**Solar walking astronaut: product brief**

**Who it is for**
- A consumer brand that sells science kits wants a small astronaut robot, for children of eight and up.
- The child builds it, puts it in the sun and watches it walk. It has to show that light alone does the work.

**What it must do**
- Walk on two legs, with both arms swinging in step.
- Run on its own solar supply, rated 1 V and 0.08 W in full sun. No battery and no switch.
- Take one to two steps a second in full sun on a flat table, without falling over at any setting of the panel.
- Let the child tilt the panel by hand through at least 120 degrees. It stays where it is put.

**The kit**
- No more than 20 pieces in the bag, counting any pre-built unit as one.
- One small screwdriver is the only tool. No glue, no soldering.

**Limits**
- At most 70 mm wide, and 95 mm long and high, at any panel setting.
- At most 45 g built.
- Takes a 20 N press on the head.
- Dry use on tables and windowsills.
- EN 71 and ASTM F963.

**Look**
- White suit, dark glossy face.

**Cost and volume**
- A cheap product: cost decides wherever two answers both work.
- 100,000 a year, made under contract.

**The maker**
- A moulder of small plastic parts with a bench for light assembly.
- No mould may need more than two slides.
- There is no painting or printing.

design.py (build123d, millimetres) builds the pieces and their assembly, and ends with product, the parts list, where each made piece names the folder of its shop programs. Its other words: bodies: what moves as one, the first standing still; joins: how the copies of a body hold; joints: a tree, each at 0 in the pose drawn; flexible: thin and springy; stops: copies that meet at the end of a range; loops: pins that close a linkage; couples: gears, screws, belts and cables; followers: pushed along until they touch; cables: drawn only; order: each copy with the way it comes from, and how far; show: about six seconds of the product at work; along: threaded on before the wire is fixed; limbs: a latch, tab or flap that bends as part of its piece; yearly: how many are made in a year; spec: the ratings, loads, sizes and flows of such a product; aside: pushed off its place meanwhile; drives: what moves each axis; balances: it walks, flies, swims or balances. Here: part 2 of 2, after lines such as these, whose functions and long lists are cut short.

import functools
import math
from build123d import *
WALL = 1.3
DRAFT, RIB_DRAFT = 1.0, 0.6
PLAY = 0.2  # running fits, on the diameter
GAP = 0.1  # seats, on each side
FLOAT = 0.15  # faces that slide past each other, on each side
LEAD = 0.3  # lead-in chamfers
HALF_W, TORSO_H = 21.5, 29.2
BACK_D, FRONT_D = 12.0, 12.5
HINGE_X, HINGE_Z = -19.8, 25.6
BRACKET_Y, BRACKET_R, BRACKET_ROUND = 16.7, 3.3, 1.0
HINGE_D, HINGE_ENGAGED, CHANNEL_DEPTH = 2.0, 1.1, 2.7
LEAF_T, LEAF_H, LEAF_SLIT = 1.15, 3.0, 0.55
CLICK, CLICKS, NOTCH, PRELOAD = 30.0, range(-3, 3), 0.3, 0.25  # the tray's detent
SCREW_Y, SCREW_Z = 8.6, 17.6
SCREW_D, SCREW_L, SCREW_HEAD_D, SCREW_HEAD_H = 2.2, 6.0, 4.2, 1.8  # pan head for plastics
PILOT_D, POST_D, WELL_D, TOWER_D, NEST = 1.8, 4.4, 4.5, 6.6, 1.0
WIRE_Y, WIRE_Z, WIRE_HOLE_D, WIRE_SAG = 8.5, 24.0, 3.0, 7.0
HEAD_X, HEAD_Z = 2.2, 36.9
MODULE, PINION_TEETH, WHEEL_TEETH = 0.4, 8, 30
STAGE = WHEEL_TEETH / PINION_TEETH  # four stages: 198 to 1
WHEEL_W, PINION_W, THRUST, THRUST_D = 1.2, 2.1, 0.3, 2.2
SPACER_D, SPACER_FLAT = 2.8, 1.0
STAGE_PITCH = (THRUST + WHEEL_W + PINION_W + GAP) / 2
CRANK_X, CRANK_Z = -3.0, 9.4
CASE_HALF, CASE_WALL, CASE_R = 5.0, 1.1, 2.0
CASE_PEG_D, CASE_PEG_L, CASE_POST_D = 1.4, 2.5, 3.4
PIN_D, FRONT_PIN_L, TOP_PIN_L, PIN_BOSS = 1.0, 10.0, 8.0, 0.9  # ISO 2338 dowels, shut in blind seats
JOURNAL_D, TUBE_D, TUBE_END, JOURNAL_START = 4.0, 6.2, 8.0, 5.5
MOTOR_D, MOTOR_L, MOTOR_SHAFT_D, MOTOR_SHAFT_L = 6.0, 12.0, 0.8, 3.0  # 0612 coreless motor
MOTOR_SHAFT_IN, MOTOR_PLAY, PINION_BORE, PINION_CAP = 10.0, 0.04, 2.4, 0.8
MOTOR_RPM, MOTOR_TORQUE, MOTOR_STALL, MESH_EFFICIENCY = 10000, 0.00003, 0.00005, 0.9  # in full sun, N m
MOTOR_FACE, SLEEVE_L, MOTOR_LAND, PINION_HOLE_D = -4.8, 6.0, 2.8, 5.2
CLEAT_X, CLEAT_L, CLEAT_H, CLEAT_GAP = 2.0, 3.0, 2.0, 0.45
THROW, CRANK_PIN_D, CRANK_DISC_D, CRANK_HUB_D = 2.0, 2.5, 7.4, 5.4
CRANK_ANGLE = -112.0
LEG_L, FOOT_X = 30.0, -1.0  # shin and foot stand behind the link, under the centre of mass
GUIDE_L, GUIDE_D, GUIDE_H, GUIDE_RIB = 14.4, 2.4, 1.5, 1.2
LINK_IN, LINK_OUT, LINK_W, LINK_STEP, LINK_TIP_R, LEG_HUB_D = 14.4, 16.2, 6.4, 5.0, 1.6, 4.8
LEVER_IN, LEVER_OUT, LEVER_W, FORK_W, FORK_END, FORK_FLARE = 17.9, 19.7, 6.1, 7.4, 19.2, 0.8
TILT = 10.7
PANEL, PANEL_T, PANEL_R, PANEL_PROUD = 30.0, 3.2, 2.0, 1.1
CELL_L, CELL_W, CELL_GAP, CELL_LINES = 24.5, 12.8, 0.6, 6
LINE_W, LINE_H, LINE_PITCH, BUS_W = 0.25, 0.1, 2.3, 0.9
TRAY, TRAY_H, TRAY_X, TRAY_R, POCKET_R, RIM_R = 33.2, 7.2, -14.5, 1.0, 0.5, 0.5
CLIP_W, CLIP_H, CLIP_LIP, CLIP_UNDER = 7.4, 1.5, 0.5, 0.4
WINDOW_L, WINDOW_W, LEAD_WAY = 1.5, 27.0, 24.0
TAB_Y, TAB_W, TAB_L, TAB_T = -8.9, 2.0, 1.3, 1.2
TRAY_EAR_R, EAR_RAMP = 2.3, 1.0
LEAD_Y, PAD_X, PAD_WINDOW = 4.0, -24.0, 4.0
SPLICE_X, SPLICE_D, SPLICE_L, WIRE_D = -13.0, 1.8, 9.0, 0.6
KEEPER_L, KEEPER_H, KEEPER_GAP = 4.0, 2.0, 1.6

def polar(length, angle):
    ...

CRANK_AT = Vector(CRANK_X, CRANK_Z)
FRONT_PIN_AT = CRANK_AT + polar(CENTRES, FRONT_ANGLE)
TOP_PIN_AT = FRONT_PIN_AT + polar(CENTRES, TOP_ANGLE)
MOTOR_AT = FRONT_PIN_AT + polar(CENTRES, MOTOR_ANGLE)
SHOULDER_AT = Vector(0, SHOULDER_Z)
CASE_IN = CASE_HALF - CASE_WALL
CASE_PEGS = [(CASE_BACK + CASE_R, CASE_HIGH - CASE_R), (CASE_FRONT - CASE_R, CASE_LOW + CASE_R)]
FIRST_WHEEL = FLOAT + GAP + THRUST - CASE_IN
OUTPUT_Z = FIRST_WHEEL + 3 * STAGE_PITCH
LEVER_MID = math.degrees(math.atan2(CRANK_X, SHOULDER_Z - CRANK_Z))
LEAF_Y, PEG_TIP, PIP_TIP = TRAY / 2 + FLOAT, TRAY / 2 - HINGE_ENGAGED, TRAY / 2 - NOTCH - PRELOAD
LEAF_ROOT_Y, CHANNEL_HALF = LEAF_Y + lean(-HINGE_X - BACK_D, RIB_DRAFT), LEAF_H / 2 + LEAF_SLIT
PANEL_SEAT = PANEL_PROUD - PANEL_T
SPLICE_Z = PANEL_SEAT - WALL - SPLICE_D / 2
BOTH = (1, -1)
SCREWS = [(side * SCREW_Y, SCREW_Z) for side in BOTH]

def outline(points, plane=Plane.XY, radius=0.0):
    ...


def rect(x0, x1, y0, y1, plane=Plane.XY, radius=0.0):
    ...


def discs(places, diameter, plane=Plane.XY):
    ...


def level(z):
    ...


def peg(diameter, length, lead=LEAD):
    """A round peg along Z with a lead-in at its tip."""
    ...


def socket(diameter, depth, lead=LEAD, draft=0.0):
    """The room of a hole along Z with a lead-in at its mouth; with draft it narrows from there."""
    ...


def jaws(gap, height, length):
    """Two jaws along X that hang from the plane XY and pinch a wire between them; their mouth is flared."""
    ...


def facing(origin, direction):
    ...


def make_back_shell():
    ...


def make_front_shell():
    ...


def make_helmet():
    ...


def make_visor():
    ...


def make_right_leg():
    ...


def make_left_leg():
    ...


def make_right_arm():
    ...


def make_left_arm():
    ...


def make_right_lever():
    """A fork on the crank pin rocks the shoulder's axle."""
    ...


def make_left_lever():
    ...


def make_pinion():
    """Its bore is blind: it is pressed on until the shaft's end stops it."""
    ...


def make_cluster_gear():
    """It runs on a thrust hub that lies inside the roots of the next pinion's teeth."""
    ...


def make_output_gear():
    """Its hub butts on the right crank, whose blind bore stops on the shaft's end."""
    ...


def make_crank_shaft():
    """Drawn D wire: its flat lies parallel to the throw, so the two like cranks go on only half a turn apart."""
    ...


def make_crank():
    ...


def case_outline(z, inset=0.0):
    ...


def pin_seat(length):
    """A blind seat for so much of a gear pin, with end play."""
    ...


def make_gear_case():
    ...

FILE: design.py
def make_gear_cover():
    second = FIRST_WHEEL + STAGE_PITCH + WHEEL_W + PINION_W + GAP
    with BuildPart() as part:
        extrude(case_outline(CASE_IN), CASE_WALL, taper=DRAFT)
        with Locations(*[facing((x, y, CASE_IN), (0, 0, -1)) for x, y in CASE_PEGS]):
            add(peg(CASE_PEG_D, CASE_PEG_L))
        extrude(discs([CRANK_AT], TUBE_D, level(CASE_HALF)), TUBE_END - CASE_HALF, taper=DRAFT)
        add(facing(CRANK_AT + Vector(0, 0, TUBE_END), (0, 0, -1)) * socket(JOURNAL_D + PLAY, TUBE_END - CASE_IN, LEAD / 2, RIB_DRAFT), mode=Mode.SUBTRACT)
        extrude(discs([FRONT_PIN_AT], SPACER_D, level(CASE_HALF)), PIN_BOSS, taper=DRAFT)
        # A thrust face over each pin's last cluster
        add(facing(TOP_PIN_AT + Vector(0, 0, CASE_IN), (0, 0, -1)) * peg(SPACER_D, CASE_IN - second))
        extrude(discs([FRONT_PIN_AT], THRUST_D, level(CASE_IN)), -FLOAT)
        for at, length, mouth in ((FRONT_PIN_AT, FRONT_PIN_L, CASE_IN - FLOAT), (TOP_PIN_AT, TOP_PIN_L, second)):
            add(Pos(at) * Pos(0, 0, mouth) * pin_seat(length / 2 - mouth), mode=Mode.SUBTRACT)
    return part.part


def gear_pin(length):
    with BuildPart() as part:
        Cylinder(PIN_D / 2, length, align=(Align.CENTER, Align.CENTER, Align.MIN))
        chamfer(part.edges().filter_by(GeomType.CIRCLE), GAP)
    return part.part


def make_front_pin():
    return gear_pin(FRONT_PIN_L)


def make_top_pin():
    return gear_pin(TOP_PIN_L)


def make_motor():
    with BuildPart() as part:
        Cylinder(MOTOR_D / 2, MOTOR_L, align=(Align.CENTER, Align.CENTER, Align.MAX))
        chamfer(part.edges().filter_by(GeomType.CIRCLE), PLAY)
        extrude(discs([(0, 0)], MOTOR_SHAFT_D + MOTOR_PLAY), -MOTOR_SHAFT_IN - GAP, mode=Mode.SUBTRACT)
    return part.part


def make_motor_shaft():
    with BuildPart() as part:
        extrude(discs([(0, 0)], MOTOR_SHAFT_D, level(MOTOR_SHAFT_L)), -MOTOR_SHAFT_IN - MOTOR_SHAFT_L)
    return part.part


def make_screw():
    r = SCREW_D / 2
    with BuildPart() as part:
        revolve(outline([(0, -SCREW_L), (0.2, -SCREW_L), (r, 0.8 * SCREW_D - SCREW_L), (r, 0), (SCREW_HEAD_D / 2, 0), (SCREW_HEAD_D / 2, 1.0), (1.4, SCREW_HEAD_H), (0, SCREW_HEAD_H)], Plane.XZ), Axis.Z)
        with BuildSketch(level(SCREW_HEAD_H)):
            Rectangle(2.2, 0.5)
            Rectangle(0.5, 2.2)
        extrude(amount=-1.0, mode=Mode.SUBTRACT)
    return part.part


# ---- Panel and tray
def clip_windows():
    """A long slot in the floor under each clip frees the end wall, which is then the clip's spring."""
    inner = PANEL / 2 + PLAY
    with BuildPart() as part:
        for end in BOTH:
            window = rect(TRAY_X + end * (inner - WINDOW_L), TRAY_X + end * (inner + GAP), -WINDOW_W / 2, WINDOW_W / 2, level(PANEL_SEAT - WALL))
            extrude(window, WALL - PANEL_SEAT + CLIP_UNDER, taper=DRAFT)
    return part.part


def tray_square(half, z, radius):
    return rect(TRAY_X - half, TRAY_X + half, -half, half, level(z), radius)


def panel_pocket():
    with BuildPart() as part:
        extrude(tray_square(PANEL / 2 + PLAY, 0, POCKET_R), PANEL_SEAT, taper=DRAFT)
    return part.part


def tray_ear(side):
    """An ear with a ramp toward the body, on which the hinge's peg rides in."""
    outer, inner, land = TRAY / 2, PANEL / 2 + PLAY, HINGE_D / 2 + PLAY
    with BuildPart() as part:
        extrude(discs([(0, 0)], 2 * TRAY_EAR_R, Plane.XZ.offset(-side * outer)), side * (outer - inner))
        ramp = [(land, outer), (TRAY_EAR_R, outer), (TRAY_EAR_R, outer - EAR_RAMP)]
        extrude(outline([(x, side * y) for x, y in ramp]), TRAY_EAR_R, both=True, mode=Mode.SUBTRACT)
    return part.part


def ear_eye(side):
    """The room for the peg in an ear, and a notch in the ear's face for each click."""
    outer, inner = TRAY / 2, PANEL / 2 + GAP
    with BuildPart() as part:
        extrude(discs([(0, 0)], HINGE_D + GAP, Plane.XZ.offset(-side * outer)), side * (outer - inner))
        vee = [(side * (outer - NOTCH), 0), (side * (outer + GAP), NOTCH + GAP), (side * (outer + GAP), -NOTCH - GAP)]
        notch = extrude(outline(vee, Plane.YZ), -TRAY_EAR_R - GAP, mode=Mode.PRIVATE)
        for k in CLICKS:
            add(Rot(0, -TILT - k * CLICK, 0) * notch)
    return part.part


def make_tray():
    outer, inner, under = TRAY / 2, PANEL / 2 + PLAY, PANEL_SEAT - WALL
    with BuildPart() as part:
        extrude(tray_square(outer, 0, TRAY_R), -TRAY_H, taper=DRAFT)
        fillet(part.faces().sort_by(Axis.Z)[-1].edges(), RIM_R)
        add(panel_pocket(), mode=Mode.SUBTRACT)
        extrude(tray_square(inner + GAP, under, POCKET_R), -TRAY_H - under, taper=-RIB_DRAFT, mode=Mode.SUBTRACT)
        # The near wall is cut away under the floor: the leads pass there at any tilt
        extrude(rect(TRAY_X + inner - WINDOW_L, TRAY_X + outer + 1, -LEAD_WAY / 2, LEAD_WAY / 2, level(under)), -TRAY_H, taper=-5 * DRAFT, mode=Mode.SUBTRACT)
        # A clip at each end holds the panel down
        lip = PANEL / 2 - CLIP_LIP
        for end in BOTH:
            clip = [(outer - GAP, -RIM_R), (outer - PLAY, CLIP_H), (inner, CLIP_H), (lip, CLIP_UNDER + PLAY), (lip, CLIP_UNDER), (inner, CLIP_UNDER), (inner, -RIM_R)]
            extrude(outline([(TRAY_X + end * x, z) for x, z in clip], Plane.XZ), CLIP_W / 2, both=True)
        add(clip_windows(), mode=Mode.SUBTRACT)
        tab = rect(TRAY_X - outer - TAB_L, TRAY_X - outer + WALL / 2, TAB_Y - TAB_W / 2, TAB_Y + TAB_W / 2, radius=POCKET_R)
        extrude(tab, TAB_T / 2, both=True)
        for side in BOTH:
            add(tray_ear(side))
            add(ear_eye(side), mode=Mode.SUBTRACT)
            # A window under each solder pad, and a slot that keeps each connector
            extrude(discs([(PAD_X, side * LEAD_Y)], PAD_WINDOW, level(under)), WALL, mode=Mode.SUBTRACT)
            add(Pos(SPLICE_X, side * LEAD_Y, under) * jaws(KEEPER_GAP, KEEPER_H, KEEPER_L))
    return part.part


def make_solar_panel():
    """Two cell strips in series on a board, under a dome of epoxy."""
    far, top = PANEL_R - PANEL / 2, PANEL_T - LINE_H
    with BuildPart() as part:
        extrude(rect(-PANEL / 2, PANEL / 2, -PANEL / 2, PANEL / 2, radius=PANEL_R + GAP), top)
        fillet(part.faces().sort_by(Axis.Z)[-1].edges(), PANEL_R - GAP)
        with BuildSketch(level(top)):
            for side in BOTH:
                with Locations((far + CELL_L / 2, side * (CELL_GAP + CELL_W) / 2)):
                    with GridLocations(0, LINE_PITCH, 1, CELL_LINES):
                        Rectangle(CELL_L, LINE_W)
                add(rect(far, far + BUS_W, side * CELL_GAP / 2, side * CELL_W))
                add(rect(far + CELL_L - LINE_W / 2, far + CELL_L + LINE_W / 2, side * CELL_GAP / 2, side * CELL_W))
        extrude(amount=LINE_H)
    return part.part


def make_connector():
    """A pin and its socket, plugged together, in their soft insulation."""
    with BuildPart() as part:
        with BuildSketch(Plane.YZ):
            Circle(SPLICE_D / 2)
            Circle(WIRE_D / 2 + GAP, mode=Mode.SUBTRACT)
        extrude(amount=SPLICE_L / 2, both=True)
    return part.part


def crank_pin(side):
    """Side 1 is the right."""
    return CRANK_AT + polar(side * THROW, CRANK_ANGLE)


def leg_angle(side):
    return math.degrees(math.asin((crank_pin(side).X - CRANK_X) / GUIDE_L))


def lever_angle(side):
    reach = crank_pin(side) - SHOULDER_AT
    return math.degrees(math.atan2(reach.X, -reach.Y))


def in_mesh(wheel_angle, pinion_at, wheel_at):
    """The angle at which a pinion's tooth lies in its wheel's gap."""
    line = math.degrees(math.atan2((wheel_at - pinion_at).Y, (wheel_at - pinion_at).X))
    return line + (180 - (wheel_angle - line - 180) * WHEEL_TEETH) / PINION_TEETH


TORSO = Pos(0, 0, LEG_L) * Rot(0, leg_angle(1), 0) * Pos(-crank_pin(1).X, 0, -crank_pin(1).Y)
SIDE_VIEW = TORSO * Plane.XZ.location
HEAD = TORSO * Pos(HEAD_X, 0, HEAD_Z)
TRAY_PLACE = TORSO * Pos(HINGE_X, 0, HINGE_Z) * Rot(0, TILT, 0)
THIRD_ANGLE = in_mesh(CRANK_ANGLE, FRONT_PIN_AT, CRANK_AT)
SECOND_ANGLE = in_mesh(THIRD_ANGLE, TOP_PIN_AT, FRONT_PIN_AT)
FIRST_ANGLE = in_mesh(SECOND_ANGLE, FRONT_PIN_AT, TOP_PIN_AT)
PINION_ANGLE = in_mesh(FIRST_ANGLE, MOTOR_AT, FRONT_PIN_AT)


def on_axis(at, z=0.0, angle=0.0):
    return SIDE_VIEW * Pos(at.X, at.Y, z) * Rot(0, 0, angle)


if __name__ == "__main__":
    cluster, crank, screw, connector = make_cluster_gear(), make_crank(), make_screw(), make_connector()
    assembly = Compound(children=[
        TORSO * make_back_shell(),  # Back shell-1
        TORSO * make_front_shell(),  # Front shell-1
        *[TORSO * facing((-NEST - WALL, y, z), (-1, 0, 0)) * screw for y, z in SCREWS],  # Screw
        HEAD * make_helmet(),  # Helmet-1
        HEAD * make_visor(),  # Visor-1
        SIDE_VIEW * make_gear_case(),  # Gear case-1
        SIDE_VIEW * make_gear_cover(),  # Gear cover-1
        on_axis(FRONT_PIN_AT, -FRONT_PIN_L / 2) * make_front_pin(),  # Front pin-1
        on_axis(TOP_PIN_AT, -TOP_PIN_L / 2) * make_top_pin(),  # Top pin-1
        on_axis(MOTOR_AT, MOTOR_FACE) * make_motor(),  # Motor-1
        on_axis(MOTOR_AT, MOTOR_FACE) * make_motor_shaft(),  # Motor shaft-1
        on_axis(MOTOR_AT, MOTOR_FACE + MOTOR_SHAFT_L - PINION_BORE, PINION_ANGLE) * make_pinion(),  # Pinion-1
        on_axis(FRONT_PIN_AT, FIRST_WHEEL, FIRST_ANGLE) * cluster,  # Cluster gear-1
        on_axis(TOP_PIN_AT, FIRST_WHEEL + STAGE_PITCH, SECOND_ANGLE) * cluster,  # Cluster gear-2
        on_axis(FRONT_PIN_AT, FIRST_WHEEL + 2 * STAGE_PITCH, THIRD_ANGLE) * cluster,  # Cluster gear-3
        on_axis(CRANK_AT, OUTPUT_Z, CRANK_ANGLE) * make_output_gear(),  # Output gear-1
        on_axis(CRANK_AT, 0, CRANK_ANGLE) * make_crank_shaft(),  # Crank shaft-1
        on_axis(CRANK_AT, 0, CRANK_ANGLE) * crank,  # Crank-1
        on_axis(CRANK_AT, 0, CRANK_ANGLE) * Rot(0, 180, 0) * crank,  # Crank-2
        on_axis(crank_pin(1), 0, leg_angle(1)) * make_right_leg(),  # Right leg-1
        on_axis(crank_pin(-1), 0, leg_angle(-1)) * make_left_leg(),  # Left leg-1
        on_axis(SHOULDER_AT, 0, lever_angle(1)) * make_right_lever(),  # Right lever-1
        on_axis(SHOULDER_AT, 0, lever_angle(-1)) * make_left_lever(),  # Left lever-1
        on_axis(SHOULDER_AT, 0, lever_angle(1) - LEVER_MID) * make_right_arm(),  # Right arm-1
        on_axis(SHOULDER_AT, 0, lever_angle(-1) - LEVER_MID) * make_left_arm(),  # Left arm-1
        TRAY_PLACE * make_tray(),  # Tray-1
        TRAY_PLACE * Pos(TRAY_X, 0, PANEL_SEAT) * make_solar_panel(),  # Solar panel-1
        *[TRAY_PLACE * Pos(SPLICE_X, side * LEAD_Y, SPLICE_Z) * connector for side in BOTH],  # Connector
    ])


def point(place, x=0.0, y=0.0, z=0.0):
    return list((place * Pos(x, y, z)).position)


def way(place, x, y, z):
    return list(Vector(point(place, x, y, z)) - place.position)


def moulded(name, material="ABS", finish="#f2f2ea plastic"):
    return {name: {"folder": name.lower().replace(" ", "_"), "material": material, "finish": finish}}


FORWARD, BACKWARD, LEFT, RIGHT = way(TORSO, 1, 0, 0), way(TORSO, -1, 0, 0), [0, 1, 0], [0, -1, 0]
MOTOR = "coreless DC motor 0612, 1 V 0.06 W, 10000 rpm, with two leads"
ACETAL = "acetal (POM)"
NYLON = "nylon (PA66-GF30)"
CRANK_RPM = MOTOR_RPM / STAGE ** 4
CRANK_TORQUE, CRANK_STALL = (round(torque * (STAGE * MESH_EFFICIENCY) ** 4, 4) for torque in (MOTOR_TORQUE, MOTOR_STALL))
LEAVES = ("left leaf", "right leaf")
TRAY_DOWN, TRAY_UP = -102.0, 79.5


def hinge(name, on, moves, at, z=0.0, **more):
    return {"name": name, "type": "hinge", "on": on, "moves": moves, "at": point(on_axis(at, z)), "axis": LEFT, **more}


def leaf_limb(side, name):
    inner, outer, root, half = side * (PEG_TIP - GAP), side * (LEAF_ROOT_Y + LEAF_T + GAP), -BACK_D - GAP, (LEAF_H + LEAF_SLIT) / 2
    box = [[HINGE_X - BRACKET_R, min(inner, outer), HINGE_Z - half], [root, max(inner, outer), HINGE_Z + half]]
    return {"name": name, "of": "Back shell-1", "box": box, "at": point(TORSO, root, side * LEAF_ROOT_Y, HINGE_Z), "axis": way(TORSO, 0, 0, -side), "range": [0, 3.2]}


def lead(side, finish):
    """One conductor, from the motor through the back wall and its connector to a pad under the panel."""
    apart, end = side * WIRE_D * 0.6, MOTOR_L - MOTOR_FACE
    cleat = CASE_HALF + CLEAT_H / 2 - LEAD + apart
    inside = [((MOTOR_AT.X - 2 * apart, end, MOTOR_AT.Y), (0, 1, 0)),
              ((MOTOR_AT.X - 2 * apart, end + 2.6, MOTOR_AT.Y + 2.6), (0, 0, 1)),
              ((MOTOR_AT.X - apart, end - 2, SCREW_Z - 2.6), (0, -1, 0.5)),
              ((MOTOR_AT.X + 2 - apart, SCREW_Y + 3.6, SCREW_Z + 1.5), (0.3, -0.3, 1)),
              ((MOTOR_AT.X + 1 - apart, cleat + 2.5, WIRE_Z - 0.5), (-0.6, -1, 0.4)),
              ((CLEAT_X + CLEAT_L / 2, cleat, WIRE_Z), (-1, 0, 0)),
              ((CLEAT_X - CLEAT_L / 2, cleat, WIRE_Z), (-1, 0, 0)),
              ((-BACK_D, WIRE_Y + apart, WIRE_Z), (-1, 0, 0)),
              ((-BACK_D - 2.4, WIRE_Y + apart - 0.5, WIRE_Z - 2.6), (0, -0.3, -1)),
              ((-BACK_D - 2.8, WIRE_Y + 2 * apart - 3, WIRE_Z - WIRE_SAG), (-0.3, -0.5, -1))]
    outside = [((-4, side * LEAD_Y / 2 + 1, 1 - TRAY_H), (-0.5, 0, 1)),
               ((SPLICE_X + SPLICE_L / 2, side * LEAD_Y, SPLICE_Z), (-1, 0, 0)),
               ((SPLICE_X - SPLICE_L / 2, side * LEAD_Y, SPLICE_Z), (-1, 0, 0)),
               ((PAD_X, side * LEAD_Y, PANEL_SEAT), (-0.3, 0, 1))]
    return {"d": WIRE_D, "finish": finish, "through": [[body, point(place, *at), way(place, *along)] for body, place, run in (("torso", TORSO, inside), ("tray", TRAY_PLACE, outside)) for at, along in run]}


def hang_arm(side):
    """The fork slides on to the crank pin, and the lever swings about it until its axle lies in the seam."""
    name, swing = "right arm" if side > 0 else "left arm", 25
    along = polar(7, lever_angle(side) + 90 - swing)
    return {"put": ["@" + name], "turn": {"at": point(on_axis(crank_pin(side))), "axis": LEFT, "angle": swing}, "path": [way(SIDE_VIEW, *along), way(TORSO, 30, 0, 0)]}


product = {
    "name": "Solar walking astronaut",
    "yearly": 100000,
    "pieces": {
        **moulded("Back shell"), **moulded("Front shell"), **moulded("Helmet"), **moulded("Visor", finish="#0b0b0d plastic"),
        **moulded("Right leg", NYLON), **moulded("Left leg", NYLON), **moulded("Right arm"), **moulded("Left arm"),
        **moulded("Right lever"), **moulded("Left lever"), **moulded("Tray"), **moulded("Gear case"), **moulded("Gear cover"),
        **moulded("Pinion", ACETAL, "white plastic"), **moulded("Cluster gear", ACETAL, "white plastic"),
        **moulded("Output gear", ACETAL, "#f2c81e plastic"), **moulded("Crank", ACETAL, "#f2c81e plastic"),
        "Crank shaft": {"folder": "crank_shaft", "material": "brass C360", "finish": "brass"},
        "Front pin": {"bought": "ISO2338 1x10"},
        "Top pin": {"bought": "ISO2338 1x8"},
        "Screw": {"bought": "TAPPING 2.2x6"},
        "Motor": {"bought": MOTOR, "material": "steel", "finish": "nickel", "grams": 1.5},
        "Motor shaft": {"bought": MOTOR, "material": "steel", "finish": "steel", "grams": 0.055},
        "Solar panel": {"bought": "epoxy solar panel 30 x 30, 1 V 80 mA, with two leads", "material": "epoxy", "finish": "#2b2940 plastic", "grams": 3.5},
        "Connector": {"bought": "insulated pin-and-socket connector 1.8 x 9, fitted to the leads", "material": "polyolefin", "finish": "black rubber", "grams": 0.05, "flexible": True},
    },
    "bodies": {
        "torso": ["Back shell-1", "Front shell-1", "Screw-1", "Screw-2", "Helmet-1", "Visor-1", "Gear case-1", "Gear cover-1", "Front pin-1", "Top pin-1", "Motor-1"],
        "rotor": ["Motor shaft-1", "Pinion-1"],
        "first cluster": ["Cluster gear-1"], "second cluster": ["Cluster gear-2"], "third cluster": ["Cluster gear-3"],
        "crank": ["Crank shaft-1", "Output gear-1", "Crank-1", "Crank-2"],
        "right leg": ["Right leg-1"], "left leg": ["Left leg-1"],
        "right arm": ["Right lever-1", "Right arm-1"], "left arm": ["Left lever-1", "Left arm-1"],
        "tray": ["Tray-1", "Solar panel-1", "Connector-1", "Connector-2"],
    },
    # The shells' ribs also hold the gear cover on and the motor in; the legs and levers keep the cranks on their flats.
    "joins": [
        ["Visor-1", "Helmet-1", "snap"], ["Gear cover-1", "Gear case-1", "press"], ["Motor-1", "Gear case-1", "press"],
        ["Pinion-1", "Motor shaft-1", "press"],
        ["Output gear-1", "Crank shaft-1", "press"], ["Crank-1", "Crank shaft-1", "press"], ["Crank-2", "Crank shaft-1", "press"],
        ["Right arm-1", "Right lever-1", "press"], ["Left arm-1", "Left lever-1", "press"], ["Solar panel-1", "Tray-1", "snap"], ["Tray-1", "Back shell-1", "snap"],
    ],
    "joints": [
        hinge("crank", "torso", "crank", CRANK_AT),
        hinge("third cluster", "torso", "third cluster", FRONT_PIN_AT, 2),
        hinge("second cluster", "torso", "second cluster", TOP_PIN_AT),
        hinge("first cluster", "torso", "first cluster", FRONT_PIN_AT, -2),
        hinge("motor", "torso", "rotor", MOTOR_AT, MOTOR_FACE),
        hinge("right hip", "crank", "right leg", crank_pin(1), LINK_OUT),
        hinge("left hip", "crank", "left leg", crank_pin(-1), -LINK_OUT),
        hinge("right shoulder", "torso", "right arm", SHOULDER_AT, HALF_W - WALL / 2),
        hinge("left shoulder", "torso", "left arm", SHOULDER_AT, WALL / 2 - HALF_W),
        hinge("panel", "torso", "tray", Vector(HINGE_X, HINGE_Z), range=[TRAY_DOWN, TRAY_UP], holds_by=["Tray-1", LEAVES[0]]),
    ],
    "stops": [{"joint": "panel", "at": TRAY_DOWN, "between": ["Tray-1", "Back shell-1"]}, {"joint": "panel", "at": TRAY_UP, "between": ["Solar panel-1", "Helmet-1"]}],
    # The tray clicks every 30 degrees. Each leaf is sprung 0.25 mm with its pip seated: the two hold 3.5 mN m, and 7.5 over a click, against 0.9 from the tray's weight.
    "limbs": [leaf_limb(side, name) for side, name in zip(BOTH, LEAVES)],
    "followers": [{"joint": name, "between": [name, "Tray-1"], "toward": -1} for name in LEAVES],
    "loops": [
        *[{"type": "slot", "between": ["torso", leg], "axis": LEFT, "along": way(TORSO, 0, 0, 1),
           "at": point(on_axis(crank_pin(side) + polar(GUIDE_L, 90 + leg_angle(side)), side * (LINK_IN - GUIDE_H / 2)))} for side, leg in zip(BOTH, ("right leg", "left leg"))],
        *[{"type": "slot", "between": [arm, "crank"], "axis": LEFT, "along": way(SIDE_VIEW, *polar(1, lever_angle(side) + 90)),
           "at": point(on_axis(crank_pin(side), side * (LEVER_IN + LEVER_OUT) / 2))} for side, arm in zip(BOTH, ("right arm", "left arm"))],
    ],
    "couples": [
        {"follows": "third cluster", "drive": "crank", "ratio": -STAGE, "between": ["Cluster gear-3", "Output gear-1"]},
        {"follows": "second cluster", "drive": "third cluster", "ratio": -STAGE, "between": ["Cluster gear-2", "Cluster gear-3"]},
        {"follows": "first cluster", "drive": "second cluster", "ratio": -STAGE, "between": ["Cluster gear-1", "Cluster gear-2"]},
        {"follows": "motor", "drive": "first cluster", "ratio": -STAGE, "between": ["Pinion-1", "Cluster gear-1"]},
    ],
    # 0.03 mN m running, and 0.05 stalled on all the panel's current, through four meshes of 90 % each; walking asks about 2.5 mN m, friction and all.
    "drives": [{"joint": "crank", "by": ["Motor-1", "Motor shaft-1"], "rated": CRANK_TORQUE, "peak": CRANK_STALL, "speed": round(6 * CRANK_RPM)}],
    "balances": True,  # it walks
    # One rail: the panel gives 1 V and 80 mA in full sun, straight to the motor; shade stops it, and there is no switch or driver.
    # Red is plus and black minus, both 32 AWG. Each is two leads, the motor's and the panel's, plugged together; drawn as one. The motor's red has the pin and its black the socket
    "cables": [lead(1, "red plastic"), lead(-1, "black plastic")],
    "order": [
        {"put": ["Back shell-1"]},
        {"group": "gearbox", "steps": [
            {"put": ["Gear case-1"]},
            {"group": "motor", "steps": [{"put": ["Motor-1", "Motor shaft-1"]}, {"put": ["Pinion-1"], "from": RIGHT, "travel": 8}]},
            {"put": ["@motor"], "from": LEFT, "travel": 16},
            {"put": ["Front pin-1", "Top pin-1"], "from": RIGHT, "travel": 14},
            {"put": ["Cluster gear-1"], "from": RIGHT, "travel": 14},
            {"put": ["Cluster gear-2"], "from": RIGHT, "travel": 14},
            {"put": ["Cluster gear-3"], "from": RIGHT, "travel": 14},
            {"group": "output", "steps": [{"put": ["Crank shaft-1"]}, {"put": ["Output gear-1"], "from": RIGHT, "travel": 14}]},
            {"put": ["@output"], "from": RIGHT, "travel": 22},
            {"put": ["Gear cover-1"], "from": RIGHT, "travel": 16},
            {"put": ["Crank-1"], "from": RIGHT, "travel": 12},
            {"put": ["Crank-2"], "from": LEFT, "travel": 16},
            {"put": ["Right leg-1"], "from": RIGHT, "travel": 30},
            {"put": ["Left leg-1"], "from": LEFT, "travel": 30}]},
        {"put": ["@gearbox"], "from": FORWARD, "travel": 35},
        {"group": "right arm", "steps": [{"put": ["Right lever-1"]}, {"put": ["Right arm-1"], "from": RIGHT, "travel": 10}]},
        hang_arm(1),
        {"group": "left arm", "steps": [{"put": ["Left lever-1"]}, {"put": ["Left arm-1"], "from": LEFT, "travel": 10}]},
        hang_arm(-1),
        {"put": ["Front shell-1"], "from": FORWARD, "travel": 30},
        {"put": ["Screw-1", "Screw-2"], "from": BACKWARD, "travel": 30},
        {"put": ["Helmet-1"], "from": BACKWARD, "travel": 30},
        {"put": ["Visor-1"], "from": FORWARD, "travel": 20},
        {"group": "panel", "steps": [
            {"put": ["Tray-1"]},
            {"put": ["Solar panel-1"], "from": way(TRAY_PLACE, 0, 0, 1), "travel": 10}]},
        {"put": ["@panel"], "from": way(TRAY_PLACE, -1, 0, 0), "travel": 15, "aside": {name: [0, side * HINGE_ENGAGED, 0] for side, name in zip(BOTH, LEAVES)}},
        {"put": ["Connector-1", "Connector-2"], "from": way(TRAY_PLACE, 0, 0, -1), "travel": 10},
    ],
    "show": [
        {"move": {"crank": 720}, "seconds": 2.4, "steady": True},
        {"move": {"panel": CLICK}, "seconds": 1.0},
        {"move": {"crank": 1440}, "seconds": 2.4, "steady": True},
    ],
    "spec": {"size": [73, 62, 78], "grams": 40, "volts": 1, "watts": 0.08,
             "loads": [{"on": "Helmet-1", "newtons": 20, "way": [0, 0, -1]}, {"joint": "crank", "newton_metres": CRANK_STALL}]},
}
